Kick-off: windscreen wiper motor

A car maker needs a self-parking electric gearmotor for the front wipers of a new car. Its crank turns all the way round and drives both wipers through two push rods. We plan 500,000 a year.

**Interfaces, fixed by the linkage and the harness**
- A 25 mm frame tube, held by a strap with four M6 screws on 80 x 37 mm, centred on the tube. The strap's seats lie 5.5 mm above the tube's axis. Strap and screw heads stand up to 12 mm above the seats. Give the screws 10 mm of thread or more.
- The output axis crosses the tube at right angles, 25.5 mm from its axis and midway between the screws.
- The rods snap onto two 16.5 mm balls, one above the other, on a 48 mm crank radius, 31.5 and 43 mm above the tube's axis.
- One plug with five contacts for 2.8 x 0.8 mm blades at 5 mm pitch: fast, slow, earth, park, battery.

**Targets**
- Room: 250 x 160 x 120 mm, with the crank at any angle. Mass: 1.8 kg at most.
- 12 V nominal, 9 to 16 V.
- With 6 N·m on the crank at 12 V: 30 rpm or more on slow, and on fast the 45 that type approval asks.
- 20 N·m or more at the crank when the blades jam, at 12 V.
- Switched off, it runs on and stops within 25 degrees of crank from park, and holds the blades there against 5 N·m.
- Blades frozen and the switch left on: no damage, and it recovers by itself.
- 1.5 million wipes, at -30 to 80 °C, in road spray.
- No disturbance of the car's radio.

**Means.** We are a normal automotive electromechanical plant: presses, moulding, casting, machining, gear cutting, forging, heat treatment, plating, winding and assembly lines. Outside we can call on powder metal, rubber, spring, magnet, electronics and catalogue suppliers.

# The design

**What the crank asks of the motor**

1. **Load cases.** Running at 6 N·m is the daily case. A jam must give 20 N·m; I rate the drive at 25 N·m. A cold jam at 16 V is the worst case, estimated at 42 N·m. At the 48 mm crank radius that is 42 / 0.048 = 875 N on the balls, with the rods square to the crank.

**Turning the corner in 120 mm of height**

2. **Worm gear, motor lying flat.** A spur train would put the motor parallel to the output shaft. The can and its nose are 111.5 mm long, which leaves 8.5 mm of the height for the gears and their case, even with the crank beside the can. Spur gears would also let the wind push the parked blades.

3. **One start, 66 teeth.** A worm efficiency of 0.6 is my estimate. The motor gives 0.75 N·m at stall, so the crank gets 0.75 x 66 x 0.6 = 30 N·m, less bush drag. Two starts (33:1), at an efficiency of 0.75, would give 19 N·m, and the steeper thread would hold less.

4. **Steel worm, acetal wheel.** A bronze wheel of this shape would weigh six times as much. Module 1.25 gives an 83.2 mm pitch diameter. The steel thread is 1.33 mm thick and the plastic tooth 2.43 mm, because the plastic is weaker. At 25 N·m the tooth force is 25 / 0.0416 = 600 N. The centre distance has 0.15 mm extra, for the wheel to grow when hot.

**A motor with two speeds and enough iron**

5. **Winding.** Twelve coils of 14 turns make 336 conductors. With an estimated 0.73 mWb a pole, 336 x 0.00073 / 2π = 0.039 N·m/A; at stall the armature's own field and friction lower this to about 0.033. With 10.7 V left after losses, the crank turns at 10.7 / 0.039 / 66 = 4.2 rad/s, or 40 rpm, without load.

6. **Third brush for fast.** A resistor for slow would waste heat and cut the stall torque. A third brush, 70 degrees from the slow one, uses less of the flux, so the motor runs faster.

7. **Flux ring in the can.** Half a pole's flux returns on each side. Over 60 mm of length, a 1.5 mm can alone would have to carry 0.365 mWb / (1.5 x 60 mm²) = 4.1 T, far past saturation. A 2.2 mm ring behind the magnets brings this to 1.6 T. A 3.7 mm can would carry that metal along its whole length. Even a 2.5 mm can with a 1.2 mm ring would weigh 417 + 101 = 518 g, against 254 + 189 = 443 g here, and the motor 1,840 g instead of 1,765 g: 40 g too much.

**Where the worm's thrust goes**

8. **Three bearings on the armature.** With the crank turning clockwise, seen from above, the thrust goes through a 6001 ball bearing into a steel retainer. A self-aligning bush carries the rear end. A tip bush, bored 0.1 mm larger than the shaft, props the worm only under load. A thrust screw with an acetal pad takes up the float.

9. **Output shaft.** A 12 mm shaft runs in two bushes, 12 mm long. At 25 N·m a pull of 25 / 0.048 = 521 N on the higher ball puts 521 x 55 / 21 = 1,360 N on the upper one, and the tooth force can add 600 x 13.5 / 21 = 390 N: 12 MPa in all. An 8.2 mm square drives the 4.5 mm crank. Between its 0.6 mm corners, the crank's hole yields fully at 4 x 3.5 x 4.5 x 1.75 mm³ x 355 MPa = 39 N·m, less than a cold jam's 42, so it too needs the bigger square named below. The ball stud is riveted flush, so the crank clears the strap by 17 - 12 = 5 mm.

**Stopping in the same place**

10. **Park switch on the wheel.** A switch on the motor shaft would see 66 turns for each wipe. A brass plate under the wheel turns once. Three fingers press on the wheel's underside: battery on the outer track, the park line in the middle, earth inside. A 42 degree notch cuts the battery, then a 16 degree tongue earths the motor and brakes it.

11. **No short when worn.** With the 2.5 mm buttons worn to full width, battery is off for 21 - 3.3 = 17.7 degrees either side of park, and earth is on for 8 + 6.2 = 14.2. The 3.5 degrees between them exceed the play, estimated at 2.6.

**Jams, radio and spray**

12. **Thermal breaker in the common line, on the brush plate,** where it feels the motor's heat. It holds 12 A at 23 °C; fast running takes about 7.5 A and a stall about 23 A. As it opens at 150 °C, it holds 7.5 A only up to 150 - 127 x (7.5 / 12)² = 100 °C, just 20 above the hottest air. The brush plate's temperature must be worked out, and the breaker's rating matched to it. A fuse would not recover.

13. **A choke in each feed, a capacitor from each feed to earth.**

14. **Seals.** The 1.8 mm O-ring sits in a 1.53 mm gap, a 15% squeeze. Spacers on the cover stop the 2 mm gasket at 1.6 mm. Sealant closes the can joint.

**Making 500,000 a year**

- Housing: die-cast A380, drafted, with cored screw pilots; then bored, tapped and staked.
- Can: DC01, deep drawn in one thickness, windows pierced, painted. Flux ring: DC01 strip, wrapped.
- Laminations (DC01), retainer and crank (S355), park plate (brass): stamped; the crank's square is broached.
- Armature shaft: 42CrMo4, turned, worm cut, ground and polished. The worm must pass the bearing's 12 mm bore.
- Output shaft (23MnB4) and ball stud (C10C): cold-headed. The shaft is hardened and ground, with a soft end for riveting.
- Wheel: moulded over the shaft's head, then hobbed. This keeps the teeth true to the shaft and avoids an unscrewing mould.
- Cover (PBT-GF30), brush plate and insulators (PA6-GF30), tower cap (acetal): moulded with draft.
- Bushes: sintered bronze, oil-filled. Terminals and fingers: stamped and bent. Gasket: die-cut nitrile. Brush springs: coiled.
- Bought: magnets, commutator, brushes, wire, ball bearing, clips, chokes, capacitors, breaker, contact buttons, screws, washers, shim, bush lock, O-ring, grease, sealant, label.

**Assembly**

1. Stake the brush plate to the retainer; add chokes, breaker, springs and brushes.
2. Press commutator, insulators and lamination pack onto the shaft from the can's end. Wind, fuse and balance.
3. From the worm's end, fit the brush gear and the ball bearing between its clips.
4. Put rear bush and lock into the can; bond in flux ring and magnets.
5. Press the bushes into the housing, dose the grease, insert the armature and screw down the retainer.
6. Fit the can with its notch on the retainer's tab, stake and seal it. Set the thrust screw.
7. Stake the park plate to the wheel and twist the wheel into mesh with its shim.
8. Add O-ring, cap, washers and the crank with its riveted stud; rivet the shaft over an anvil in the wheel's hub.
9. Fit fingers and capacitors to the cover, solder the leads, screw the cover on, test, and label.

**Check against the brief**

| Target | Verdict |
|---|---|
| 250 x 160 x 120 mm | met: 218 x 140 x 108 mm, crank swept all round |
| 1.8 kg | met as drawn: 1.765 kg. Whether the 35 g left will cover stronger teeth and a stronger square is still to be worked out |
| Tube, screws, balls, plug | met: 25 mm saddles; screws on 80 x 37 mm, seats 65 - 59.5 = 5.5 mm up, threads 11 mm deep; 16.5 mm balls at 48 mm radius, 31.5 and 43 mm up; five 2.8 x 0.8 mm blades at 5 mm |
| 9 to 16 V | to be tested |
| 30 and 45 rpm at 6 N·m | to be tested; estimated 34 and 48 |
| 20 N·m at 12 V | to be tested; rated 25 |
| Park within 25 degrees | to be tested; estimated -19 to +3. Under heavy load it stops unbraked |
| Hold 5 N·m | to be tested; estimated 7 to 10, and it depends on friction |
| Jam and recovery | **missed**: a cold jam at 16 V may damage teeth, shaft and crank; recovery to be tested, breaker estimated to open in 4 to 20 s |
| 1.5 million wipes | to be tested; look at park buttons and brushes. Brush force falls from 4.5 to 2.1 N after 5 mm of wear |
| -30 to 80 °C, spray | to be tested; in the hottest air the breaker may open during fast running, and the hot cover bows and leaves the gasket about 7.5% squeeze in its longest span |
| Radio | to be tested |
| 500,000 a year | processes suit it; capacity for worm cutting and hobbing not costed |

Weak spots, all still open:
- The 42 N·m cold jam takes the wheel's teeth, the surface of the shaft's square and the crank's hole to about their limits, or past them. All three need a test. Stripped teeth leave the driver without wipers, and the brief allows no damage here, so teeth and square must be made stronger before release. Still to be worked out are a coarser tooth, with the wheel, worm and case that grow with it, and a bigger square, for which a 12 mm shaft has hardly any room.
- At 16 V and -30 °C the magnets need a coercivity of about 272 kA/m; I order 280, just 3% above an estimate, so a stall at that voltage and cold must show that they keep their strength.
- Driven backward under load, the motor would overload the thrust pad and the wave washer. The buyer must tell us whether the car can ever do this; unless he rules it out, both must be made stronger.
- On first samples, check the lamination pack's grip, the collar's stakes for cracks and for their hold in the can's 1.5 mm wall, and the cover screws' forming torque.

The stronger teeth and square are not yet in the model.

design.py (build123d, millimetres) builds the pieces and their assembly, and ends with product, the parts list, where each made piece names the folder of its shop programs. Part 1 of 2:

FILE: design.py
"""Windscreen wiper gearmotor, 12 V, self-parking: about 40 rpm slow, 60 rpm fast and 25 N m at stall."""
from functools import cache
from math import acos, asin, cos, degrees, pi, radians, sin, sqrt, tan

from build123d import *


# The crank turns clockwise, seen from above: the mesh lifts the wheel onto its shim, the worm's thrust
# goes into the ball bearing, and the park fingers trail
# Single-start worm and helical wheel, 66:1
MODULE, TEETH, PRESSURE, BACKLASH, WORM_D, FACE = 1.25, 66, 20, 0.2, 9.4, 12
THINNING = 0.65  # comes off the steel thread and goes to the plastic tooth
HOT_ROOM = 0.15  # on the centre distance, for the wheel to grow when hot
HELIX = degrees(asin(MODULE / WORM_D))
LEAD = pi * MODULE / cos(radians(HELIX))
WHEEL_D = TEETH * LEAD / pi
WORM_R, WORM_ROOT, WHEEL_R = WORM_D / 2 + MODULE, WORM_D / 2 - 1.25 * MODULE, WHEEL_D / 2 + MODULE

# The output shaft stands on the z axis. The motor's z runs from the middle of the worm toward the can.
AXIS_Y, AXIS_Z = (WHEEL_D + WORM_D) / 2 + HOT_ROOM, 34
MOTOR = Plane((0, AXIS_Y, AXIS_Z), x_dir=(0, -1, 0), z_dir=(-1, 0, 0))

# Gear housing
RIM_Z, LEDGE_Z, EAR_Z, DECK_Z, BOSS_Z, TOWER_Z = 18, 31, 36, 44, 65, 77
HALF, FRONT, LEDGE, RIGHT, REAR = 48.5, -51, 1.5, 27, 81
DRAFT, EDGE_R, TOWER_FOOT, TOWER_TOP = 1, 4, 12, 11
WALL, DECK, CORE_DRAFT = 3, 2.5, 2
BOSSES = [(x, y) for x in (-40, 40) for y in (-7, -44)]
MOUNT_D, MOUNT_DRILL, MOUNT_SINK, MOUNT_DEPTH, MOUNT_DRILLED = 6, 5, 6.6, 11, 14  # M6 x 1; the tube's clamp is a formed strap that seats on the bosses
TUBE_D, TUBE_Y, TUBE_Z, SADDLE_X, SADDLE_Z, SADDLE_W = 25, -25.5, 59.5, 39.5, 56.5, 5.4  # saddles for a 25 mm frame tube
RIB_Z, SIDE_RIBS, REAR_RIBS, FRONT_RIBS = 75, (0, 180), (57, 123), (234, 270, 306)
POCKETS, POCKET_DEPTH = [(-4, 65.5, 7, 14), (6.5, 56.3, 13.5, 5)], 8
PAD_X, PAD_W, DATE_AT, DATE_D, ARROW_Y, ARROW_L, ARROW_HALF, RELIEF = 10, 23, (17, 71.5), 10, -33.5, 8.5, 4.6, 0.5
STEP_R, STEP_FROM, STEP_ARC, SEAM_X, SEAM_FROM, SEAM_TO = 53.5, 66, 46, 19.5, 49, 62.5
EAR_R, EARS = 4.8, [(-50, 0), (46, -43), (28, 75)]
COVER_SCREWS = EARS + [(-30, -47.5), (42.5, 26), (-33, 77)]
TOWER_BORE, THRUST_Z, LEAD_IN = 15, 41, 0.5
PILOT_MOUTH, PILOT_END, PILOT_DEPTH = 3.1, 2.8, 8.5  # cored for ST3.5 screws in light metal
PARTITION_Y, PARTITION_T = 55, 1.8  # shuts the leads' room off from the gears

# Motor end of the housing, along the motor's z
COLLAR_D, COLLAR_BACK, COLLAR_MOUTH = 68, 46.5, 56.5
FAIRING = [(47, 15.5, 77, 65.5), (38, 17.5, 78, 61), (28, 19.5, 78.5, 54.5), (18, 21.5, 78.5, 48.5), (9, 23, 78, 45), (2, 24, 77, 43.3)]  # z, then y from, y to and height
STAKE_AT, STAKE_L, STAKE_W, STAKE_DEPTH, KEY_W, KEY_DEPTH = 53, 15, 3, 1, 21, 3
FLOOR, SHOULDER_D, RETAINER_T = 49, 24, 2.5
BEARING_BORE, BEARING_D, BEARING_W = 12, 28, 8  # ball bearing 6001
BEARING_AT, PLATE_AT = FLOOR - BEARING_W, FLOOR + RETAINER_T
TIP_BORE, TIP_FROM, TIP_TO, TIP_END, PLUG_D = 10, -19.5, -25.5, -36.5, 8  # tip bush and M8 thrust screw
PLUG_L, THRUST_PAD_D, THRUST_PAD_T = 8, 5, 1.6  # the screw's pad takes up the armature's end float
PLATE_SCREWS, PLATE_HOLE, DRIVER_D = [(26.3, 0), (-26.3, 0)], 3.4, 8
SCREW_D, SCREW_L, SCREW_DRILL, SCREW_TAPPED, SCREW_DRILLED = 3, 8, 2.5, 6.5, 7.5  # M3, through the retainer
WIRE_AT, WIRE_D, WIRE_DEPTH = (-20, -8.5), 8, 8

# Can and magnets
CAN_D, CAN_PLAY, CAN_END, NOSE_D, NOSE_END, DOME_D, DOME_H, DOME_SLOPE = 64, 0.06, 144, 25, 156.5, 17.3, 4, 38
CAN_T, MAGNET_AT, MAGNET_L, MAGNET_ARC, AIR_GAP = 1.5, 79, 46, 130, 0.5
CAN_R = (CAN_D - CAN_PLAY) / 2
FLUX_T, FLUX_L, FLUX_ARC, BOND = 2.2, 60, 356, 0.1  # a split ring lines the can behind the magnets; BOND is the glue's room on a diameter
FLUX_D, FLUX_AT = 2 * (CAN_R - CAN_T) - BOND, MAGNET_AT + (MAGNET_L - FLUX_L) / 2
CAN_TURN, CAN_NOTCH, TAB_W = 45, 8, 6  # the retainer's tab enters a notch between two windows
LABEL_AT, LABEL_W, LABEL_FROM, LABEL_ARC = 79, 24.5, 59, 90

# Armature
SHAFT_TIP, WORM_HALF, NECK_END, SHAFT_STEP, SHAFT_END = -26, 13, 19, 140, 157
JOURNAL_D, NECK_D, SEAT_D, KNURL_D = 6, 6.2, 12.01, 10.1
RUN_PLAY, TIP_PLAY, PRESS_FIT = 0.06, 0.1, 0.04  # a bush closes by 0.03 when pressed in; the tip bush only props the loaded worm
CLIP_D, CLIP_T, CLIP_GROOVE = 8, 1, 1.05  # DIN 6799 size 8
SLOTS, STACK_D, STACK_BORE, STACK_AT, SHEETS, SHEET_T = 12, 44, 10, 84, 36, 1
TOOTH_W, SLOT_FOOT, SLOT_TOP, SLOT_MOUTH = 2.8, 10.5, 19.5, 2.2
DIMPLES, DIMPLE_R, DIMPLE_D, DIMPLE_H = 3, 8.3, 2, 0.5
STACK_END = STACK_AT + SHEETS * SHEET_T
COMMUTATOR_D, COMMUTATOR_FIT, COMMUTATOR_AT, COMMUTATOR_END, STAR_T, SLEEVE_D = 22, 0.03, 53, 69.5, 1.5, 13

# The rear bush is a ball, which a spring ring holds in the cone of the can's dome
SPHERE_D, REAR_BUSH_L, BAND, LOCK_AT, LOCK_T = 16, 13, 6.6, 146.5, 0.3
SPHERE_AT = NOSE_END + DOME_D / 2 * tan(radians(DOME_SLOPE)) - (CAN_T + SPHERE_D / 2) / cos(radians(DOME_SLOPE))

# Brush gear: common, slow and fast brush; a bar passes the fast brush before the slow one
BRUSH_ANGLES, BRUSH_L, BRUSH_W, BRUSH_H = (270, 90, 20), 11, 5, 7
PLATE_R, PLATE_T, GUIDE_FROM, GUIDE_TO, GUIDE_WALL, GUIDE_SLOT = 29.2, 2, 14, 27.5, 1.5, 2.2
GUIDE_H = PLATE_T + BRUSH_H + 0.2
SPRING_D, SPRING_WIRE, SPRING_FREE = 4.5, 0.4, 15
SPRING_AT = COMMUTATOR_D / 2 + BRUSH_L
SPRING_L = GUIDE_TO - SPRING_AT
PIN_R, PIN_ANGLES, PIN_SINK, PIN_RECESS = 20, (50, 170, 290), 6, 0.5  # pegs of the plate, staked below the face that the retainer seats on
GATE_Y = PLATE_R - 0.4  # a flat on the rim keeps the gate's stub off the can
PART_R, BREAKER_ANGLE, CHOKE_ANGLES = 21.5, 315, (55, 123)
CHOKE_D, CHOKE_L, BREAKER_L, BREAKER_W, BREAKER_H, LEG_H = 6, 14, 19, 7, 4, 2.5

# Crank and output shaft
CRANK_ANGLE, CRANK_R, CRANK_END, CRANK_W, CRANK_CORNER, CRANK_T, CRANK_Z = 24, 48, 56.5, 26, 5, 4.5, 82
INDEX_AT, INDEX_D, OUTPUT_D, RIVET_H = (28.5, -2), 6, 12, 0.8
BALL_D, BALLS, STUD_H, NECK_R = 16.5, (4.5, 16), 21.5, 0.8
SQUARE, SQUARE_R = 8.2, 0.6  # drives the crank, under the rivet head
STUD_D, STUD_SHANK, STUD_SINK = 8, 7.85, 11  # riveted flush, to pass over the clamp's screws
HEAD_D, HEAD_H, HEAD_Z, HEAD_NECK, ANVIL_D, BUSH_L = 24, 7, 30.5, 1.5, 12, 12
CAP_T, CAP_SKIRT, WASHER_T, WAVE_T, SHIM_T, CORD, SEAL_ROOM = 1.3, 2, 2.5, 0.2, 1, 1.8, 2.5
WAVE_Z = TOWER_Z + CAP_T + WASHER_T

# Wheel and park switch
WHEEL_Z, WEB, RIM_R, HUB_R, WHEEL_RIBS = AXIS_Z - FACE / 2, 2.8, 38, HEAD_D / 2 + 3.3, 18
PARK_T, PARK_PLAY, NOTCH, TONGUE = 0.5, 0.2, 42, 16  # battery plus breaks well before earth makes, also with worn contacts
PEG_R, PEG_ANGLES, PEG_D, PEG_HOLE, PEG_HEAD_D, PEG_HEAD_H = 28, (60, 180, 300), 3, 3.25, 4.6, 0.8
FINGER_T, FINGER_FOOT, FINGER_RISE, FINGER_BEND, FINGER_TAIL, BUTTON_D, BUTTON_H = 0.4, 5, 26, 1.5, 4, 2.5, 0.8

# Cover, with five blades of 2.8 x 0.8 (DIN 46244)
GASKET_T, GASKET_W, GASKET_HOLE, SPACER_D, SPACER_H = 2, 3.3, 6.2, 5.8, 1.6  # the spacers leave the gasket squeezed by a fifth
COVER_T, COVER_PAD, COVER_RIB, COVER_RIB_H, SOCKET_Y = 2.5, 4, 1.8, 10.5, 64
COVER_Z, COVER_LEFT = RIM_Z - SPACER_H, 0.8 - COLLAR_BACK
LATCH_X, LATCH_Z, LATCH_W, LATCH_H = 17, -12.5, 4, 2.5
BLADE_W, BLADE_T, BLADE_L, BLADE_PITCH = 2.8, 0.8, 12, 5
FAST, SLOW, EARTH, PARK, PLUS = (1.5 + k * BLADE_PITCH for k in range(5))
MOTOR_STRIP, PARK_STRIP = 26, 43
CAPACITORS, SOLDER_Y, BAR_H, BAR_END, HEEL = [(50.5, 0), (35.5, -60)], 59, 1.4, 23.4, 2
LEAD_D, COMB_X, COMB_Z, COMB_SLOTS = 1.6, -10, 2.5, (59.5, 62.7, 65.9)

BASE = (Align.CENTER, Align.CENTER, Align.MIN)
CUT = Mode.SUBTRACT


def polar(r, angle):
    return r * cos(radians(angle)), r * sin(radians(angle))


def rounded(corners):
    """A polygon; a corner's third number is its radius."""
    with BuildSketch() as sketch:
        Polygon(*[c[:2] for c in corners], align=None)
        for x, y, r in (c for c in corners if len(c) == 3 and c[2]):
            fillet(sketch.vertices().sort_by_distance((x, y))[0], r)
        if sketch.face().normal_at().Z < 0:
            return Sketch([-sketch.face()])
    return sketch.sketch


def turned(corners, arc=360):
    """A profile of (r, z) corners, revolved about z."""
    with BuildPart() as part:
        with BuildSketch(Plane.XZ):
            add(rounded(corners))
        revolve(axis=Axis.Z, revolution_arc=arc)
    return part.part


def ring(bore, outside, z0, z1, arc=360):
    return turned([(bore / 2, z0), (outside / 2, z0), (outside / 2, z1), (bore / 2, z1)], arc)


def sink(d, z, way=-1):
    """A 90 degree countersink of diameter d in the face at z."""
    return turned([(0, z), (d / 2, z), (0, z + way * d / 2)])


def outline(left, front, corner=5):
    """The gearbox in plan, at its rim."""
    return rounded([(-HALF, front, 8), (HALF, front, 8), (HALF, 19, 8), (RIGHT, 43, 6), (RIGHT, REAR, 6), (left, REAR, corner), (left, 17, 8), (-HALF, 10, 8)])


def rib(profile, thick, round_top=0.0):
    """A drafted rib along x, blended into the deck."""
    top = max(c[1] for c in profile) + 1
    half = [(thick / 2 + 1.5, DECK_Z - 1), (thick / 2 + 1.5, DECK_Z), (thick / 2, DECK_Z, 1.2), (thick / 2 - (top - DECK_Z) * tan(radians(DRAFT)), top)]
    with BuildPart() as part:
        with BuildSketch(Plane.YZ):
            add(rounded(half + [(-y, *rest) for y, *rest in half[::-1]]))
        extrude(amount=60, both=True)
        with BuildSketch(Plane.XZ):
            add(rounded(profile))
        extrude(amount=thick + 2, both=True, mode=Mode.INTERSECT)
        if round_top:
            fillet([e for e in part.edges() if e.center().Z > DECK_Z + 2 and e.bounding_box().size.X > 0.1], round_top)
    return part.part


def fairing(inset=0.0):
    """The swell that blends the round motor into the deck."""
    foot = DECK_Z - 3 - inset
    with BuildPart() as part:
        for at, y0, y1, top in FAIRING:
            with BuildSketch(Plane.YZ.offset(-at)):
                with BuildLine():
                    arc = ThreePointArc((y0 + inset, foot), ((y0 + y1) / 2, top - 1.1 * inset), (y1 - inset, foot))
                    Line(arc @ 1, arc @ 0)
                make_face()
        loft()
    return part.part


def hanger(r, face, way):
    """A bearing boss that hangs from the roof of the gear room, drafted for the core."""
    with BuildPart() as part:
        with BuildSketch(MOTOR.offset(face - 2 * way)):
            Circle(r)
            Polygon((-r, 0), (r, 0), (r + 1.2, 32), (-r - 1.2, 32), align=None)
        extrude(amount=16 * way)
        split(bisect_by=Plane(MOTOR.offset(face).origin, z_dir=(-way, 0, tan(radians(CORE_DRAFT)))))
    return part.part


def collar_notch():
    with BuildPart() as part:
        with BuildSketch(), Locations((COLLAR_D / 2, 0)):
            Rectangle(12, KEY_W)
        extrude(amount=-KEY_DEPTH, taper=10)
    return part.part


@cache
def gear_room():
    roof = DECK_Z - DECK
    with BuildPart() as room:
        with BuildSketch(Plane.XY.offset(RIM_Z)):
            add(outline(COVER_LEFT, FRONT))
            offset(amount=-WALL)
        extrude(amount=roof - RIM_Z, taper=CORE_DRAFT)
        fillet(room.faces().sort_by(Axis.Z)[-1].edges(), 0.6)
        add(split(fairing(WALL), Plane((5 - COLLAR_BACK, 0, roof), z_dir=(1, 0, -tan(radians(CORE_DRAFT)))), mode=Mode.PRIVATE))
        with Locations(BOSSES):
            add(turned([(0, roof - 3), (3.25, roof - 3), (2.7, roof + 6, 1.5), (0, roof + 6)]))
        with BuildSketch(Plane.XY.offset(RIM_Z)):
            with Locations(COVER_SCREWS):
                Circle(EAR_R)
            with Locations([(-43.8, AXIS_Y - x) for x, _ in PLATE_SCREWS]):
                Circle(3.2)
        extrude(amount=40, taper=-CORE_DRAFT, mode=CUT)
        with BuildSketch(Plane.XY.offset(RIM_Z)), Locations((0, PARTITION_Y)):
            Rectangle(2 * HALF, PARTITION_T)
        extrude(amount=50, taper=-1.5, mode=CUT)
        for x, y, w, h in POCKETS:
            with BuildSketch(Plane.XY.offset(DECK_Z - POCKET_DEPTH - 2)), Locations((x, y)):
                RectangleRounded(w + 3, h + 3, 3)
                Rectangle(w + 3, y - PARTITION_Y, align=(Align.CENTER, Align.MAX))
            extrude(amount=16, taper=-CORE_DRAFT, mode=CUT)
        add(hanger(BEARING_D / 2 + 2.5, BEARING_AT - 2.5, 1), mode=CUT)
        add(hanger(TIP_BORE / 2 + 2.5, TIP_FROM + 0.5, -1), mode=CUT)
        add(MOTOR * ring(0, 2 * WORM_R + 1.2, TIP_FROM + 3, WORM_HALF))
        add(turned([(0, RIM_Z), (WHEEL_R + 1.4, RIM_Z), (WHEEL_R + 0.6, roof - 0.7), (0, roof - 0.7)]))
        add(turned([(0, THRUST_Z), (11, THRUST_Z), (12, DECK_Z), (0, DECK_Z)]), mode=CUT)
    return room.part


@cache
def housing_body():
    """The casting, without its bores."""
    low = DECK_Z - 1
    with BuildPart() as part:
        with BuildSketch(Plane.XY.offset(RIM_Z)):
            add(outline(-1 - COLLAR_BACK, FRONT, 0))
        extrude(amount=DECK_Z - RIM_Z, taper=DRAFT)
        fillet(part.faces().sort_by(Axis.Z)[-1].edges(), EDGE_R)
        add(fairing())
        with BuildSketch(Plane.XY.offset(RIM_Z)):
            with Locations((0, FRONT - LEDGE + 8)):
                SlotOverall(2 * HALF - 0.4, 16)
        extrude(amount=LEDGE_Z - RIM_Z, taper=DRAFT)
        with BuildSketch(Plane.XY.offset(RIM_Z)):
            with Locations(EARS + [COVER_SCREWS[4]]):
                Circle(EAR_R)
        extrude(amount=EAR_Z - RIM_Z, taper=DRAFT)
        with BuildSketch(Plane.XY.offset(RIM_Z)), Locations((PAD_X, REAR - 1)):
            RectangleRounded(PAD_W, 6, 2)
        extrude(amount=DECK_Z - 3.5 - RIM_Z, taper=DRAFT)
        add(MOTOR * turned([(0, COLLAR_BACK - 1), (COLLAR_D / 2, COLLAR_BACK), (COLLAR_D / 2 - 0.15, COLLAR_MOUTH), (0, COLLAR_MOUTH)]))
        add(MOTOR * turned([(0, TIP_END), (6.8, TIP_END, 0.8), (7.1, -22), (0, -22)]))  # thrust screw boss
        # tower, mounting bosses, saddles and ribs
        add(turned([(0, low), (15, low), (15, DECK_Z), (TOWER_FOOT, DECK_Z, 2), (TOWER_TOP, TOWER_Z), (0, TOWER_Z)]))
        with Locations(BOSSES):
            add(turned([(0, RIM_Z), (7.9, RIM_Z), (7.45, DECK_Z, 10), (6, SADDLE_Z, 10), (5.75, BOSS_Z, 0.4), (0, BOSS_Z)]))
        with Locations([Location((x, TUBE_Y), 90) for x in (-SADDLE_X, SADDLE_X)]):
            add(rib([(-16, low), (16, low), (16, SADDLE_Z), (-16, SADDLE_Z)], SADDLE_W))
        with Locations(Location((0, TUBE_Y, TUBE_Z), (0, 90, 0))):
            Cylinder(TUBE_D / 2, 2 * HALF, mode=CUT)
        with Locations([Rot(Z=a) for a in SIDE_RIBS]):
            add(rib([(9, low), (42, low), (38, 51.5, 3), (9, RIB_Z)], 4.4, 1.2))
        with Locations([Rot(Z=a) for a in REAR_RIBS]):
            add(rib([(9, low), (44, low), (42, 51.5, 3), (9, RIB_Z)], 4, 1.2))
        with Locations([Rot(Z=a) for a in FRONT_RIBS]):
            add(rib([(9, low), (22, low), (13, 51, 20), (11.8, 64), (9, 65)], 2, 0.5))
        for x, y in BOSSES[1::2]:
            with Locations(Location((x, y), 180 * (x > 0))):
                add(rib([(0, low), (23, low), (0, 61)], 3, 1))
        # park arrow, date insert, the step round the wheel's chamber, the die's seam, and pockets
        with BuildSketch(Plane.XY.offset(DECK_Z)):
            for y, mode in ((ARROW_Y, Mode.ADD), (ARROW_Y - 1.6, CUT)):
                Polygon((0, y), (-ARROW_HALF, y - ARROW_L), (ARROW_HALF, y - ARROW_L), align=None, mode=mode)
        extrude(amount=RELIEF)
        with Locations((*DATE_AT, DECK_Z)):
            Cylinder(DATE_D / 2, RELIEF, align=BASE)
            Box(1, DATE_D - 2, RELIEF, align=BASE, mode=CUT)
        add(Rot(Z=STEP_FROM) * turned([(STEP_R - 9, low), (STEP_R + 0.8, low), (STEP_R, DECK_Z + 0.8), (STEP_R - 9, DECK_Z - 0.1)], STEP_ARC))
        with BuildSketch(Plane.XZ.offset(-SEAM_TO)), Locations((SEAM_X, low)):
            Polygon((-2, 0), (2, 0), (0, 1 + RELIEF), align=None)
        extrude(amount=SEAM_TO - SEAM_FROM)
        for x, y, w, h in POCKETS:
            with BuildSketch(Plane.XY.offset(DECK_Z + 4)), Locations((x, y)):
                RectangleRounded(w + 0.4, h + 0.4, 2)
            extrude(amount=-POCKET_DEPTH - 4, taper=3, mode=CUT)
        add(gear_room(), mode=CUT)
        with Locations(COVER_SCREWS):  # cored pilot holes
            add(turned([(0, RIM_Z), (PILOT_MOUTH / 2, RIM_Z), (PILOT_END / 2, RIM_Z + PILOT_DEPTH), (0, RIM_Z + PILOT_DEPTH)]), mode=CUT)
        add(sink(TOWER_BORE + 2 * LEAD_IN, THRUST_Z, 1), mode=CUT)  # leads the lower bush in
        add(MOTOR.offset(COLLAR_MOUTH) * collar_notch(), mode=CUT)
        with BuildSketch(MOTOR.offset(FLOOR + 1)) as pocket:  # cores the metal over the bearing
            Circle(25.5)
            Circle(BEARING_D / 2 + 2.5, mode=CUT)
            Rectangle(BEARING_D, 30, align=(Align.CENTER, Align.MIN), mode=Mode.INTERSECT)
            fillet(pocket.vertices(), 2)
        extrude(amount=BEARING_AT - FLOOR - 0.5, taper=4, mode=CUT)
    return part.part

def housing_machined():
    """The housing before it is staked."""
    with BuildPart() as part:
        add(housing_body())
        add(ring(0, TOWER_BORE, THRUST_Z - 1, TOWER_Z), mode=CUT)
        add(sink(TOWER_BORE + 2 * LEAD_IN, TOWER_Z), mode=CUT)
        with Locations(BOSSES):
            add(sink(MOUNT_SINK, BOSS_Z), mode=CUT)
            add(ring(0, MOUNT_D, BOSS_Z - MOUNT_DEPTH, BOSS_Z), mode=CUT)
            add(ring(0, MOUNT_DRILL, BOSS_Z - MOUNT_DRILLED, BOSS_Z), mode=CUT)
        for d, z0, z1 in [(CAN_D, FLOOR, COLLAR_MOUTH), (BEARING_D, BEARING_AT, FLOOR), (SHOULDER_D, BEARING_AT - 3.2, FLOOR),
                          (TIP_BORE, TIP_TO + 0.5, TIP_FROM + 2), (TIP_BORE - 0.2, TIP_TO, TIP_FROM), (PLUG_D, TIP_END, TIP_TO)]:
            add(MOTOR * ring(0, d, z0, z1), mode=CUT)
        add(MOTOR * (sink(CAN_D + 2 * LEAD_IN, COLLAR_MOUTH) & ring(0, COLLAR_D, FLOOR, COLLAR_MOUTH)), mode=CUT)
        add(MOTOR * Pos(WIRE_AT) * ring(0, WIRE_D, FLOOR - WIRE_DEPTH, FLOOR), mode=CUT)
        for d, depth in ((SCREW_D, SCREW_TAPPED), (SCREW_DRILL, SCREW_DRILLED)):
            add([MOTOR * Pos(at) * ring(0, d, FLOOR - depth, FLOOR) for at in PLATE_SCREWS], mode=CUT)
    return part.part

def stakes(bore, outside):
    with BuildPart() as part:
        with Locations((0, 0, STAKE_AT)), PolarLocations(CAN_D / 2, 4, 45):
            Box(10, STAKE_L, STAKE_W)
        add(ring(bore, outside, FLOOR, COLLAR_MOUTH), mode=Mode.INTERSECT)
    return MOTOR * part.part


def make_gear_housing():
    with BuildPart() as part:
        add(housing_machined())
        add(stakes(COLLAR_D - 0.2 - 2 * STAKE_DEPTH, COLLAR_D + 1), mode=CUT)
        add(stakes(CAN_D - 2 * STAKE_DEPTH, CAN_D + 1))
    return part.part


def make_grease():
    """The store behind the worm; the films on teeth, shim and park track aren't drawn"""
    with BuildPart() as part:
        with Locations((0, AXIS_Y, WHEEL_Z - 1)):
            Box(2 * WORM_HALF + 6, PARTITION_Y - AXIS_Y, 2 * FACE, align=(Align.CENTER, Align.MIN, Align.MIN))
        add(gear_room(), mode=Mode.INTERSECT)
        add(MOTOR * ring(0, 2 * WORM_R + 0.1, TIP_FROM, NECK_END), mode=CUT)
    return part.part


def can_form(inset):
    """The filled can, less an inset; its mouth is at z = 0."""
    end, nose, tip = CAN_END - FLOOR - inset, NOSE_END - FLOOR - inset, NOSE_END + DOME_H - FLOOR - inset
    r, n = CAN_R - inset, NOSE_D / 2 - inset
    slope = inset * tan(radians(DOME_SLOPE / 2))
    return turned([(0, 0), (r, 0), (r, end, 7 - inset), (n, end, 2.5 + inset), (n, nose, 2.5 - inset),
                   (DOME_D / 2 - slope, nose, 0.5 + inset), (DOME_D / 2 - DOME_H / tan(radians(DOME_SLOPE)) - slope, tip, 8 - inset), (0, tip)])


def make_can():
    with BuildPart() as part:
        add(can_form(0))
        add(can_form(CAN_T), mode=CUT)
        with Locations((0, 0, STAKE_AT - FLOOR)), PolarLocations(CAN_R, 4):  # windows for the stakes
            Box(10, STAKE_L, STAKE_W, mode=CUT)
        with Locations(Location(polar(CAN_R, CAN_TURN), CAN_TURN)):  # sets the magnets' angle to the brushes
            Cylinder(CAN_NOTCH / 2, 10, rotation=(0, 90, 0), mode=CUT)
    return part.part


def make_sealant():
    """The black bead round the collar's mouth, which also fills the notch."""
    with BuildPart() as part:
        add(collar_notch())
        add(ring(2 * CAN_R, 2 * CAN_R + 2.4, -KEY_DEPTH, 0), mode=Mode.INTERSECT)
        add(turned([(CAN_R, 0), (CAN_R + 1.6, 0), (CAN_R + 1.2, 2, 1.5), (CAN_R, 3)]))
    return part.part


def make_label():
    with BuildPart() as part:
        add(ring(2 * CAN_R, 2 * CAN_R + 0.2, 0, LABEL_W, LABEL_ARC))
        fillet(part.edges().sort_by(SortBy.LENGTH)[:4], 1.5)
    return part.part


def make_flux_ring():
    """Wrapped from strip; it shares the return flux with the can. Its open seam lies behind a magnet's middle, where the flux divides."""
    return ring(FLUX_D - 2 * FLUX_T, FLUX_D, 0, FLUX_L, FLUX_ARC)


def make_magnet():
    """Bonded on a mandrel that keys into the can's notch, and magnetised after."""
    return ring(STACK_D + 2 * AIR_GAP, FLUX_D - 2 * FLUX_T - BOND, 0, MAGNET_L, MAGNET_ARC)


BUSHES = {"output": (OUTPUT_D, TOWER_BORE + PRESS_FIT, BUSH_L), "tip": (JOURNAL_D, TIP_BORE + PRESS_FIT, TIP_FROM - TIP_TO)}  # bore, outside, length


def bush(bore, outside, length):
    """Oil-filled, with a lead-in at each end."""
    r = outside / 2
    end = [(bore / 2, 0), (r - 0.5, 0), (r - 0.15, 0.6), (r, 0.6)]
    return turned(end + [(x, length - z) for x, z in end[::-1]])


def make_output_bush():
    return bush(*BUSHES["output"])


def make_tip_bush():
    return bush(*BUSHES["tip"])


def sphere_r(z):
    return sqrt(SPHERE_D ** 2 / 4 - z ** 2)


def make_rear_bush(bore=JOURNAL_D):
    """Oil-filled; it swivels about its middle. The band leaves the punches a flat rim."""
    with BuildPart() as part:
        Sphere(SPHERE_D / 2)
        Cylinder(SPHERE_D, BAND, mode=CUT)
        Cylinder(sphere_r(BAND / 2) + 0.2, BAND)
        Cylinder(SPHERE_D, REAR_BUSH_L, mode=Mode.INTERSECT)
        Hole(bore / 2)
    return part.part


def make_bush_lock():
    """Its outer teeth, drawn sprung back as fitted, bite into the can's nose; its inner fingers press the ball into its seat."""
    finger = sphere_r(SPHERE_AT - LOCK_AT - LOCK_T) - 0.1
    with BuildPart() as part:
        add(ring(2 * finger, NOSE_D - 2 * CAN_T + 0.1, 0, LOCK_T))
        with PolarLocations(NOSE_D / 2 - CAN_T, 6):
            Box(4, 6.5, 2 * LOCK_T, mode=CUT)
        with PolarLocations(finger, 6, 30):
            Box(4, 2, 2 * LOCK_T, mode=CUT)
    return part.part


def make_armature_shaft():  # knurls are drawn plain, here and on the output shaft's head
    tip, neck, tail = (JOURNAL_D - TIP_PLAY) / 2, NECK_D / 2, (JOURNAL_D - RUN_PLAY / 2) / 2
    half = lambda r: LEAD / 4 + THINNING / 2 + (r - WORM_D / 2) * tan(radians(PRESSURE))
    with BuildPart() as groove:
        with BuildSketch(Plane.XZ):
            Polygon(*[(r, s * half(r)) for r, s in ((WORM_ROOT, -1), (WORM_R + 0.3, -1), (WORM_R + 0.3, 1), (WORM_ROOT, 1))], align=None)
        sweep(path=Edge.make_helix(LEAD, LEAD, WORM_D / 2), is_frenet=True)
    with BuildPart() as part:
        add(turned([(0, SHAFT_TIP), (tip - 0.3, SHAFT_TIP), (tip, SHAFT_TIP + 0.3), (tip, -WORM_HALF - 1), (WORM_R, 2 - WORM_HALF),
                    (WORM_R, WORM_HALF - 2), (neck, WORM_HALF + 1), (neck, NECK_END), (WORM_R, NECK_END + 3), (WORM_R, BEARING_AT - 0.5),
                    (SEAT_D / 2, BEARING_AT - 0.5), (SEAT_D / 2, COMMUTATOR_END - 0.5), (SEAT_D / 2 - 0.3, COMMUTATOR_END),
                    (KNURL_D / 2, COMMUTATOR_END), (KNURL_D / 2, SHAFT_STEP - 2),
                    (tail, SHAFT_STEP), (tail, SHAFT_END - 0.5), (tail - 0.5, SHAFT_END), (0, SHAFT_END)]))
        for z in (BEARING_AT - CLIP_GROOVE, BEARING_AT + BEARING_W):
            add(ring(CLIP_D, 2 * CLIP_D, z, z + CLIP_GROOVE), mode=CUT)
        for k in range(-4, 4):
            add(Pos(0, 0, k * LEAD) * groove.part, mode=CUT)
    return part.part


def slot_outline(gap=0.0):
    """One armature slot along x, between parallel teeth."""
    side = lambda x: x * tan(pi / SLOTS) - (TOOTH_W / 2 + gap) / cos(pi / SLOTS)
    half = [(SLOT_FOOT + gap, side(SLOT_FOOT + gap), 0.5), (SLOT_TOP - gap, side(SLOT_TOP - gap), 0.8)]
    if not gap:
        half += [(SLOT_TOP + 1, SLOT_MOUTH / 2), (STACK_D / 2 + 1.5, SLOT_MOUTH / 2)]
    return [(x, -y, *r) for x, y, *r in half] + half[::-1]


def star(outside, bore):
    with BuildSketch() as sketch:
        Circle(outside / 2)
        Circle(bore / 2, mode=CUT)
        with PolarLocations(0, SLOTS, 180 / SLOTS):
            add(rounded(slot_outline()), mode=CUT)
    return sketch.sketch


def make_lamination():
    """Half-sheared dimples lock the sheets into one pack as they leave the die: each peg is tight in the next sheet's pit."""
    with BuildPart() as part:
        extrude(star(STACK_D, STACK_BORE), SHEET_T)
        with PolarLocations(DIMPLE_R, DIMPLES):
            Cylinder((DIMPLE_D + PRESS_FIT) / 2, SHEET_T + DIMPLE_H, align=BASE)
            Cylinder(DIMPLE_D / 2, DIMPLE_H, align=BASE, mode=CUT)
    return part.part


def make_insulator():
    length, bore = STACK_AT - COMMUTATOR_END, STACK_BORE
    with BuildPart() as part:
        extrude(star(STACK_D - 0.4, bore), STAR_T)
        add(turned([(bore / 2, 0), (SLEEVE_D / 2, 0), (SLEEVE_D / 2 - 0.2, length), (bore / 2 + 0.35, length), (bore / 2 + 0.2, 3), (bore / 2, 3)]))
        with PolarLocations(DIMPLE_R, DIMPLES):
            Cylinder(DIMPLE_D / 2 + 0.1, DIMPLE_H + 0.1, align=BASE, mode=CUT)
    return part.part


def make_winding():  # twelve coils drawn as their bundles
    length, lead = SHEETS * SHEET_T + 2 * STAR_T, STACK_AT - STAR_T - COMMUTATOR_END
    with BuildPart() as part:
        with BuildSketch(), PolarLocations(0, SLOTS, 180 / SLOTS):
            add(rounded(slot_outline(0.3)))
        extrude(amount=length)
        for z, way in ((0, -1), (length, 1)):
            add(turned([(SLEEVE_D / 2 + 0.2, z), (SLOT_TOP + 0.5, z), (SLOT_TOP - 1, z + 12 * way, 8), (SLEEVE_D / 2 + 0.2, z + 12 * way, 2)]))
        with Locations((0, 0, -lead)), PolarLocations(COMMUTATOR_D / 2 + 1, SLOTS):
            Cylinder(0.6, lead - 6, align=BASE)
    return part.part


def make_commutator():
    length = COMMUTATOR_END - COMMUTATOR_AT
    with BuildPart() as part:
        add(ring(SEAT_D - COMMUTATOR_FIT, COMMUTATOR_D, 0, length))
        with PolarLocations(COMMUTATOR_D / 2, SLOTS, 180 / SLOTS):
            Box(2, 0.5, length, align=BASE, mode=CUT)
        with Locations((0, 0, length - 3)), PolarLocations(COMMUTATOR_D / 2 + 0.5, SLOTS):
            Box(3, 1.6, 3, align=BASE)
    return part.part


def make_bearing_retainer():
    """Screwed straight to the casting. It holds the ball bearing's outer ring, carries the brush plate and keys the can."""
    with BuildPart() as part:
        with BuildSketch() as sketch:
            Circle(PLATE_R)
            Rectangle(TAB_W, CAN_R - 0.3, align=(Align.CENTER, Align.MIN))
            Circle(SHOULDER_D / 2, mode=CUT)
            with Locations(WIRE_AT):
                Circle(WIRE_D / 2, mode=CUT)
            for x, y in PLATE_SCREWS:
                SlotCenterPoint((1.2 * x, y), (x, y), PLATE_HOLE, mode=CUT)
            fillet([v for v in sketch.vertices() if max(abs(v.X), v.Y) > PLATE_R - 1], 1.2)
        extrude(amount=RETAINER_T)
        with Locations([polar(PIN_R, a) for a in PIN_ANGLES]):
            Hole(PEG_HOLE / 2)
            add(sink(PIN_SINK, 0, 1), mode=CUT)
    return part.part


def brush_channel():
    """The room of one brush and its spring; it is open through the plate under the lips."""
    with BuildPart() as part:
        with BuildSketch(), Locations(((GUIDE_FROM + GUIDE_TO) / 2, 0)):
            Rectangle(GUIDE_TO - GUIDE_FROM + 0.16, BRUSH_W + 0.36)
        extrude(amount=GUIDE_H, taper=0.6)
    return part.part


def make_brush_plate(staked=True):
    guides = [Rot(Z=a) for a in BRUSH_ANGLES]
    hole, sleeve = COMMUTATOR_D + 1, WIRE_DEPTH + RETAINER_T - 0.5
    with BuildPart() as part:
        with BuildSketch(), Locations(guides), Locations((GUIDE_FROM + 0.3, 0)):
            Rectangle(PLATE_R, BRUSH_W + 0.4 + 2 * GUIDE_WALL, align=(Align.MIN, Align.CENTER))
        extrude(amount=GUIDE_H + GUIDE_WALL, taper=0.6)
        with Locations([polar(PART_R, a) for a in CHOKE_ANGLES]):  # cups for the chokes, ribs beside the breaker
            add(turned([(CHOKE_D / 2 + 0.03, 0), (CHOKE_D / 2 + 1.4, 0), (CHOKE_D / 2 + 1.3, 7), (CHOKE_D / 2 + 0.13, 7)]))
        with Locations(Location(polar(PART_R, BREAKER_ANGLE), BREAKER_ANGLE)), GridLocations(BREAKER_W + 1.5, 0, 2, 1):
            Box(1.4, 10, PLATE_T + 3, align=BASE)
        Cylinder(PLATE_R + 1, PLATE_T, align=BASE)
        add(turned([(hole / 2, 0), (PLATE_R, 0), (PLATE_R - 0.15, 12), (hole / 2, 12)]), mode=Mode.INTERSECT)
        with Locations(guides):
            add(brush_channel(), mode=CUT)
            with Locations((GUIDE_FROM - 1, 0)):
                Box(GUIDE_TO - GUIDE_FROM + 1.2, GUIDE_SLOT, PLATE_T, align=(Align.MIN, Align.CENTER, Align.MIN))
            with Locations((GUIDE_FROM - 1, 0, PLATE_T)):
                Box(GUIDE_TO - GUIDE_FROM + 1, GUIDE_SLOT, 12, align=(Align.MIN, Align.CENTER, Align.MIN), mode=CUT)
        with Locations(PLATE_SCREWS):
            Hole(DRIVER_D / 2)
        split(bisect_by=Plane((0, GATE_Y, 0), z_dir=(0, -1, -tan(radians(DRAFT)))))
        with Locations([(*polar(PIN_R, a), PIN_RECESS - RETAINER_T) for a in PIN_ANGLES]):
            add(ring(0, PEG_D, 0 if staked else -0.8, RETAINER_T - PIN_RECESS))
            if staked:
                add(sink(PIN_SINK - 2 * PIN_RECESS, 0, 1))
        with Locations(WIRE_AT):  # a sleeve leads the wires through the housing's wall
            add(turned([(0, 0), (WIRE_D / 2 - 0.1, 0), (WIRE_D / 2 - 0.2, -sleeve), (0, -sleeve)]))
            add(turned([(0, PLATE_T), (2.9, PLATE_T), (2.75, -sleeve), (0, -sleeve)]), mode=CUT)
    return part.part


def make_brush():
    with BuildPart() as part:
        with Locations((SPRING_AT, 0)):
            Box(BRUSH_L + 1, BRUSH_W, BRUSH_H, align=(Align.MAX, Align.CENTER, Align.CENTER))
            Cylinder(SPRING_D / 2 - SPRING_WIRE - 0.1, 3, rotation=(0, 90, 0))
        Cylinder(COMMUTATOR_D / 2, BRUSH_H, mode=CUT)
    return part.part


def make_brush_spring():
    return ring(SPRING_D - 2 * SPRING_WIRE, SPRING_D, 0, SPRING_L)


def output_shaft(riveted=True):
    """From the underside of the knurled head, which the wheel is moulded over."""
    r, shoulder, neck = (OUTPUT_D - RUN_PLAY) / 2, CRANK_Z - HEAD_Z, HEAD_H + HEAD_NECK
    top, spare = shoulder + CRANK_T, RIVET_H * pi * (OUTPUT_D / 2 / SQUARE) ** 2
    with BuildPart() as part:
        add(turned([(0, 0), (HEAD_D / 2, 0, 0.5), (HEAD_D / 2, HEAD_H, 0.5), (r + 0.15, HEAD_H, 0.5), (r + 0.15, neck), (r, neck),
                    (r, shoulder - 0.5), (r - 0.15, shoulder), (0, shoulder)]))
        with BuildSketch(Plane.XY.offset(shoulder)):
            RectangleRounded(SQUARE, SQUARE, SQUARE_R)
        extrude(amount=CRANK_T if riveted else CRANK_T + spare)
        if riveted:
            add(turned([(0, top), (OUTPUT_D / 2, top), (OUTPUT_D / 2, top + RIVET_H, 0.5), (0, top + RIVET_H)]))
    return part.part


def make_output_shaft():
    return output_shaft()


def park_ring(play=0.0):
    """Outer track: battery plus, with the notch. Middle track: the park line. Tongue: earth."""
    inner, middle, outer = (x + BLADE_PITCH / 2 for x in (EARTH, PARK, PLUS))
    sector = lambda r0, r1, angle: rounded([polar(r0, -angle / 2), polar(r1, -angle / 2), polar(r1, angle / 2), polar(r0, angle / 2)])
    with BuildSketch() as sketch:
        Circle(outer + play)
        with Locations([Location(polar(PEG_R - 2, a), a) for a in PEG_ANGLES]):
            SlotOverall(11 + 2 * play, 7 + 2 * play)
        Circle(inner - play, mode=CUT)
        add(sector(middle + 0.6 + play, outer + 3, NOTCH - 2 * degrees(play / PLUS)), mode=CUT)
        add(sector(EARTH - 2 - play, inner + 1, TONGUE + 2 * degrees(play / EARTH)))
    return sketch.sketch


def make_park_plate():
    with BuildPart() as part:
        extrude(park_ring(), PARK_T)
        with Locations([polar(PEG_R, a) for a in PEG_ANGLES]):
            Hole(PEG_HOLE / 2)
    return part.part


def wheel_teeth():
    """The helical teeth; at mid height one of them lies a quarter pitch past y."""
    alpha = Vector(cos(radians(HELIX)), tan(radians(PRESSURE))).normalized()
    base, root, twist = WHEEL_D / 2 * alpha.X, WHEEL_R - 2.25 * MODULE, degrees(FACE * tan(radians(HELIX)) / (WHEEL_D / 2))
    involute = lambda r: tan(acos(base / r)) - acos(base / r)
    half = lambda r: degrees((LEAD / 2 + THINNING - BACKLASH) / WHEEL_D + involute(WHEEL_D / 2) - involute(r))
    with BuildSketch() as section:
        with BuildLine():
            for k in range(TEETH):
                a = 90 - twist / 2 + (k + 0.25) * 360 / TEETH
                up, down = (ThreePointArc(*[polar(r, a + s * half(r)) for r in (root, WHEEL_D / 2, WHEEL_R)]) for s in (-1, 1))
                RadiusArc(up @ 1, down @ 1, -WHEEL_R)
                RadiusArc(down @ 0, polar(root, a + 360 / TEETH - half(root)), -root)
        make_face()
    return Solid.extrude_linear_with_rotation(section.face(), (0, 0, 0), (0, 0, FACE), twist)


def worm_wheel(rim, staked=True):
    """The web, ribs, hub and pegs inside a toothed or plain rim."""
    with BuildPart() as pocket:
        add(turned([(HUB_R, WEB, 1), (RIM_R - 0.2, WEB, 1), (RIM_R, FACE), (HUB_R - 0.2, FACE)]))
        with BuildSketch(Plane.XY.offset(WEB)):
            with PolarLocations((HUB_R + RIM_R) / 2, WHEEL_RIBS):
                Rectangle(RIM_R - HUB_R + 3, 1.8)
            with PolarLocations(RIM_R - 3, WHEEL_RIBS, 180 / WHEEL_RIBS):  # short ribs back the teeth between them
                Rectangle(9, 1.8)
        extrude(amount=FACE - WEB - 1.5, taper=1, mode=CUT)
    with BuildPart() as part:
        add(rim)
        add(pocket.part, mode=CUT)
        extrude(park_ring(PARK_PLAY), PARK_T, mode=CUT)  # the island inside the plate stays flush, and carries the earth contact
        Cone(ANVIL_D / 2 + 0.1, ANVIL_D / 2, HEAD_Z - WHEEL_Z, align=BASE, mode=CUT)  # bares the shaft for the riveting anvil
        peg = PEG_HEAD_H * (1 if staked else (PEG_HEAD_D / PEG_D) ** 2)
        with Locations([polar(PEG_R, a) for a in PEG_ANGLES]):
            add(ring(0, PEG_D, -peg, PARK_T))
            if staked:
                add(ring(0, PEG_HEAD_D, -peg, 0))
    return part.part


def make_worm_wheel():
    return worm_wheel(wheel_teeth()) - Pos(0, 0, HEAD_Z - WHEEL_Z) * output_shaft()  # teeth hobbed in the moulded rim, since the mould can't unscrew


def make_tower_cap():
    bore = OUTPUT_D / 2 + 0.15
    return turned([(bore, 0), (TOWER_TOP + 0.3, 0, 0.4), (TOWER_TOP + 0.4, -CAP_SKIRT), (TOWER_TOP + 1.5, -CAP_SKIRT), (TOWER_TOP + 1.45, CAP_T, 0.8), (bore, CAP_T)])


def make_wave_washer():
    """As fitted: three waves between the flat washer and the crank."""
    rise = (CRANK_Z - WAVE_Z - WAVE_T) / 2
    rims = [Spline([(*polar(r, a), rise * (1 + cos(radians(3 * a)))) for a in range(0, 360, 15)], periodic=True).edge() for r in (6.5, 12)]
    with BuildPart() as part:
        extrude(Face.make_surface_from_curves(*rims), WAVE_T, dir=(0, 0, 1))
    return part.part

CRANK_OUTLINE = [(-CRANK_W / 2, -CRANK_W / 2, CRANK_W / 2 - 0.1), (CRANK_END, -CRANK_W / 2, CRANK_CORNER), (CRANK_END, CRANK_W / 2, CRANK_CORNER), (-CRANK_W / 2, CRANK_W / 2, CRANK_W / 2 - 0.1)]
CRANK_HOLES = [(INDEX_AT, INDEX_D), ((CRANK_R, 0), STUD_D)]


def make_crank():
    with BuildPart() as part:
        extrude(rounded(CRANK_OUTLINE), CRANK_T)
        for at, d in CRANK_HOLES:
            with Locations(at):
                Hole(d / 2)
        with BuildSketch():
            RectangleRounded(SQUARE - PRESS_FIT, SQUARE - PRESS_FIT, SQUARE_R)
        extrude(amount=CRANK_T, mode=CUT)
        add(Pos(CRANK_R, 0) * sink(STUD_SINK, 0, 1), mode=CUT)
    return part.part


def stud_balls():
    """Half the section of the two ball seats, above the crank."""
    with BuildSketch() as sketch:
        with Locations([(0, z) for z in BALLS]):
            Circle(BALL_D / 2)
        Rectangle(BALL_D, STUD_H, align=Align.MIN, mode=Mode.INTERSECT)
        fillet(sketch.vertices().sort_by_distance((BALL_D / 2 - 2, sum(BALLS) / 2))[0], NECK_R)
    return sketch.sketch


def ball_stud(riveted=True):
    """Riveting swells the shank into the crank's hole."""
    shank = ring(0, STUD_D, -CRANK_T, 0) + sink(STUD_SINK, -CRANK_T, 1) - ring(0, STUD_D, 0, STUD_H)
    with BuildPart() as part:
        with BuildSketch(Plane.XZ):
            add(stud_balls())
        revolve(axis=Axis.Z)
        add(shank if riveted else ring(0, STUD_SHANK, -4 * shank.volume / (pi * STUD_SHANK ** 2), 0))
    return part.part


def make_ball_stud():
    return ball_stud()

def cover_outline(front):
    with BuildSketch() as sketch:
        add(outline(COVER_LEFT, front))
        with Locations(COVER_SCREWS):
            Circle(EAR_R)
    return sketch.sketch


def gasket_window(inset=0.0):
    with BuildSketch() as sketch:
        add(outline(COVER_LEFT, FRONT))
        offset(amount=-GASKET_W - inset)
        with Locations(COVER_SCREWS):
            Circle(EAR_R + inset, mode=CUT)
    return sketch.sketch


def make_gasket():
    with BuildPart() as part:
        extrude(cover_outline(FRONT), GASKET_T)
        extrude(gasket_window(), GASKET_T, mode=CUT)
        with Locations(COVER_SCREWS):
            Hole(GASKET_HOLE / 2)
    return part.part


def terminal(length):
    """A strip along -y, its top at z = 0, and the blade that points down from it."""
    t = BLADE_T
    with BuildPart() as part:
        with BuildSketch(Plane.YZ):
            add(rounded([(-length, 0), (-length, -t), (-t / 2, -t, t), (-t / 2, -BLADE_L), (t / 2, -BLADE_L), (t / 2, 0, 2 * t)]))
        extrude(amount=BLADE_W / 2, both=True)
    return part.part


def make_motor_terminal():
    return terminal(MOTOR_STRIP)


def make_park_terminal():
    return terminal(PARK_STRIP)


def terminals():
    return [Pos(x, SOCKET_Y) * terminal(MOTOR_STRIP if x < EARTH else PARK_STRIP) for x in (FAST, SLOW, EARTH, PARK, PLUS)]


def cover_body(staked=True):
    """Its sealing face is at z = 0."""
    with BuildPart() as part:
        extrude(gasket_window(-0.3), -COVER_RIB_H, taper=0.6)  # a deep rib keeps the gasket squeezed between the screws
        extrude(gasket_window(COVER_RIB - 0.3), -COVER_RIB_H, taper=-0.6, mode=CUT)
        extrude(cover_outline(FRONT - LEDGE), -COVER_T)
        with Locations(COVER_SCREWS):
            add(ring(0, 2 * EAR_R, -COVER_PAD, 0))
            add(ring(0, SPACER_D, 0, SPACER_H))
        add(turned([(31, -1), (33.2, -1), (32.9, -9), (31.3, -9)]))
        with BuildSketch(Plane.XY.offset(-1)), PolarLocations(16, 6):
            Rectangle(32, 1.8)
        extrude(amount=-6, taper=1)
        with BuildSketch(Plane.XY.offset(-1)), Locations((EARTH, SOCKET_Y)):
            RectangleRounded(30, 12, 3)
        extrude(amount=1 - COVER_Z, taper=0.6)
        with BuildSketch(Plane.XY.offset(-COVER_Z)), Locations((EARTH, SOCKET_Y)):
            RectangleRounded(26.4, 8.4, 1.4)
        extrude(amount=COVER_Z - COVER_T - 0.8, taper=0.6, mode=CUT)
        with BuildSketch(Plane.XY.offset(-COVER_Z)), Locations((SLOW + 2.5, SOCKET_Y + 4.2)):  # key slot for the plug
            Rectangle(3, 6)
        extrude(amount=7, taper=1, mode=CUT)
        with Locations((LATCH_X, SOCKET_Y + 5, LATCH_Z)):  # window for the plug's latch
            Box(LATCH_W, 4, LATCH_H, mode=CUT)
        # Bars bury the strips: over the blades, against the plug's push, and under the partition.
        for x, y, width in ((FAST - 3.5, SOCKET_Y + 0.5, 6), (COVER_LEFT + GASKET_W + 0.4, PARTITION_Y, 2)):
            with Locations((x, y)):
                Box(BAR_END - x, width, BAR_H, align=(Align.MIN, Align.CENTER, Align.MIN))
        with Locations((PARK, finger_arm()[1] + HEEL + 0.1)):  # a third is hot-staked over the fingers' heels
            Box(3 * BLADE_PITCH + 1, HEEL * (1 + staked), BAR_H if staked else 2 * BAR_H - FINGER_T / 2, align=(Align.CENTER, Align.MAX, Align.MIN))
        with BuildSketch(), Locations((COMB_X, COMB_SLOTS[1])):  # a comb grips the three leads
            Rectangle(2, 11.4)
        extrude(amount=COMB_Z + 2, taper=1)
        with Locations([(COMB_X, y, COMB_Z - LEAD_D / 2) for y in COMB_SLOTS]):
            Box(3, LEAD_D, 4, align=BASE, mode=CUT)
        with Locations(COVER_SCREWS):
            Hole(1.9)
    return part.part


def make_cover():
    with BuildPart() as part:
        add(cover_body())
        add(terminals() + park_fingers(), mode=CUT)
    return part.part


def finger_arm():
    """The straight length of a park finger between its two bends, and the reach from its foot's end to its contact."""
    a, r = radians(FINGER_RISE), FINGER_BEND + FINGER_T / 2
    arm = (WHEEL_Z - BUTTON_H - COVER_Z - FINGER_T - 2 * r * (1 - cos(a))) / sin(a)
    return arm, FINGER_FOOT + arm * cos(a) + 2 * r * sin(a) + FINGER_TAIL / 2


def make_park_finger():
    r = FINGER_BEND + FINGER_T / 2
    with BuildPart() as part:
        with BuildLine(Plane.XZ):
            edge = Line((0, FINGER_T / 2), (FINGER_FOOT, FINGER_T / 2))
            for angle, length in ((FINGER_RISE, finger_arm()[0]), (-FINGER_RISE, FINGER_TAIL)):
                edge = JernArc(edge @ 1, edge % 1, r, angle)
                edge = Line(edge @ 1, edge @ 1 + (edge % 1) * length)
        with BuildSketch(Plane.YZ):
            Rectangle(BLADE_W, FINGER_T, align=(Align.CENTER, Align.MIN))
        sweep()
    return part.part


def park_fingers():
    return [Location((x, finger_arm()[1], 0), -90) * make_park_finger() for x in (EARTH, PARK, PLUS)]


def make_park_contact():
    return turned([(0, 0), (BUTTON_D / 2, 0), (BUTTON_D / 2, BUTTON_H / 2), (0.5, BUTTON_H, 1), (0, BUTTON_H)])


def leaded(body, pitch):
    """A part with two legs that stand on its top."""
    with BuildPart() as part:
        add(body)
        with GridLocations(0, pitch, 1, 2):
            Cylinder(0.55, body.bounding_box().max.Z + LEG_H, align=BASE)
    return part.part


def make_choke():
    return leaded(Cylinder(CHOKE_D / 2, CHOKE_L, align=BASE), CHOKE_D - 2)


def make_breaker():
    return leaded(Box(BREAKER_W, BREAKER_L, BREAKER_H, align=BASE), BREAKER_L - 2)


def make_capacitor():
    with BuildPart() as part:
        with Locations((-BLADE_PITCH, 0, 1.5)):
            Box(12.5, 4, 7, align=BASE)
        with Locations((0, 0), (-2 * BLADE_PITCH, 0)):
            Cylinder(0.3, 2, align=BASE)
            Cylinder(1.3, 0.3, align=BASE)
    return part.part


def make_clip():
    with BuildPart() as part:
        add(ring(CLIP_D, 2 * CLIP_D, 0, CLIP_T))
        Box(2 * CLIP_D, 0.84 * CLIP_D, CLIP_T, align=(Align.MIN, Align.CENTER, Align.MIN), mode=CUT)
    return part.part


def make_o_ring():
    with BuildPart() as part:
        Torus((OUTPUT_D + CORD) / 2, CORD / 2)
    return part.part


def make_thrust_screw():
    with BuildPart() as part:
        add(turned([(0, -PLUG_L), (3.4, -PLUG_L), (PLUG_D / 2, 0.6 - PLUG_L), (PLUG_D / 2, 0), (0, 0)]))
        with BuildSketch():
            RegularPolygon(2, 6, major_radius=False)
        extrude(amount=-4, mode=CUT)
    return part.part


def make_plate_screw():
    with BuildPart() as part:
        add(turned([(0, -SCREW_L), (SCREW_D / 2, -SCREW_L), (SCREW_D / 2, 0), (2.75, 0), (2.75, SCREW_D), (0, SCREW_D)]))
        with BuildSketch(Plane.XY.offset(SCREW_D)):
            RegularPolygon(1.25, 6, major_radius=False)
        extrude(amount=-1.5, mode=CUT)
    return part.part


def tapping_screw(d, head, height):
    with BuildPart() as part:
        add(turned([(0, -13), (d / 10, -13), (d / 2, 0.8 * d - 13), (d / 2, 0), (head / 2, 0), (head / 2, height, height / 2), (0, height)]))
        with Locations((0, 0, height)), PolarLocations(0, 2, angular_range=180):
            Box(d, d / 4, height, mode=CUT)
    return part.part


def motor(z, angle=0):
    return MOTOR.location * Location((0, 0, z), angle)


def over_plate(r, angle, height, aside=0.0):
    return list((motor(PLATE_AT + PLATE_T + height, angle) * Pos(r, aside)).position)


def lead(*points):
    return {"d": LEAD_D, "finish": "red plastic", "through": [["frame", *p] for p in points]}


def brush_leads(k, brush, part, leg, height, x, detour=()):
    """From a brush to one leg of its choke or breaker; from the other leg through the sleeve, the leads' room and the comb to the strip at x."""
    sleeve = lambda z: list((motor(z) * Pos(WIRE_AT) * Pos(polar(1.3, 120 * k))).position)
    out, back, y = [-1, 0, 0], [1, 0, 0], COMB_SLOTS[k]
    return [lead((over_plate(SPRING_AT - 2.5, brush, BRUSH_H - 0.5), out), (over_plate(PART_R - 1, brush, 13),), (over_plate(PART_R, part, height, leg), back)),
            lead((over_plate(PART_R, part, height, -leg), out), *[(over_plate(*p),) for p in detour], (sleeve(PLATE_AT + 6), back), (sleeve(FLOOR - WIRE_DEPTH - 2), back),
                 ([-27, y + 1, AXIS_Z + 2],), ([COMB_X - 3, y, COVER_Z + COMB_Z], back), ([COMB_X + 3, y, COVER_Z + COMB_Z], back),
                 ([x - 3, (y + SOLDER_Y) / 2, COVER_Z + 4 + k],), ([x, SOLDER_Y, COVER_Z], [0, 0, -1]))]


if __name__ == "__main__":
    crank = Location((0, 0, CRANK_Z), CRANK_ANGLE)
    brushes = [motor(PLATE_AT + PLATE_T + BRUSH_H / 2 + 0.05, a) for a in BRUSH_ANGLES]
    upper_bush_z = TOWER_Z - SEAL_ROOM - BUSH_L
    lamination, insulator = make_lamination(), make_insulator()
    assembly = Compound(children=[
        Location() * make_gear_housing(),  # Gear housing-1
        Location() * make_grease(),  # Grease-1
        motor(FLOOR, CAN_TURN) * make_can(),  # Can-1
        motor(COLLAR_MOUTH) * make_sealant(),  # Sealant-1
        motor(LABEL_AT, LABEL_FROM) * make_label(),  # Label-1
        motor(FLUX_AT, BRUSH_ANGLES[1] - FLUX_ARC / 2) * make_flux_ring(),  # Flux ring-1
        *[motor(MAGNET_AT, a - MAGNET_ARC / 2) * make_magnet() for a in BRUSH_ANGLES[:2]],  # Magnet
        motor(SPHERE_AT) * make_rear_bush(),  # Rear bush-1
        motor(LOCK_AT) * make_bush_lock(),  # Bush lock-1

        motor(TIP_TO) * make_tip_bush(),  # Tip bush-1
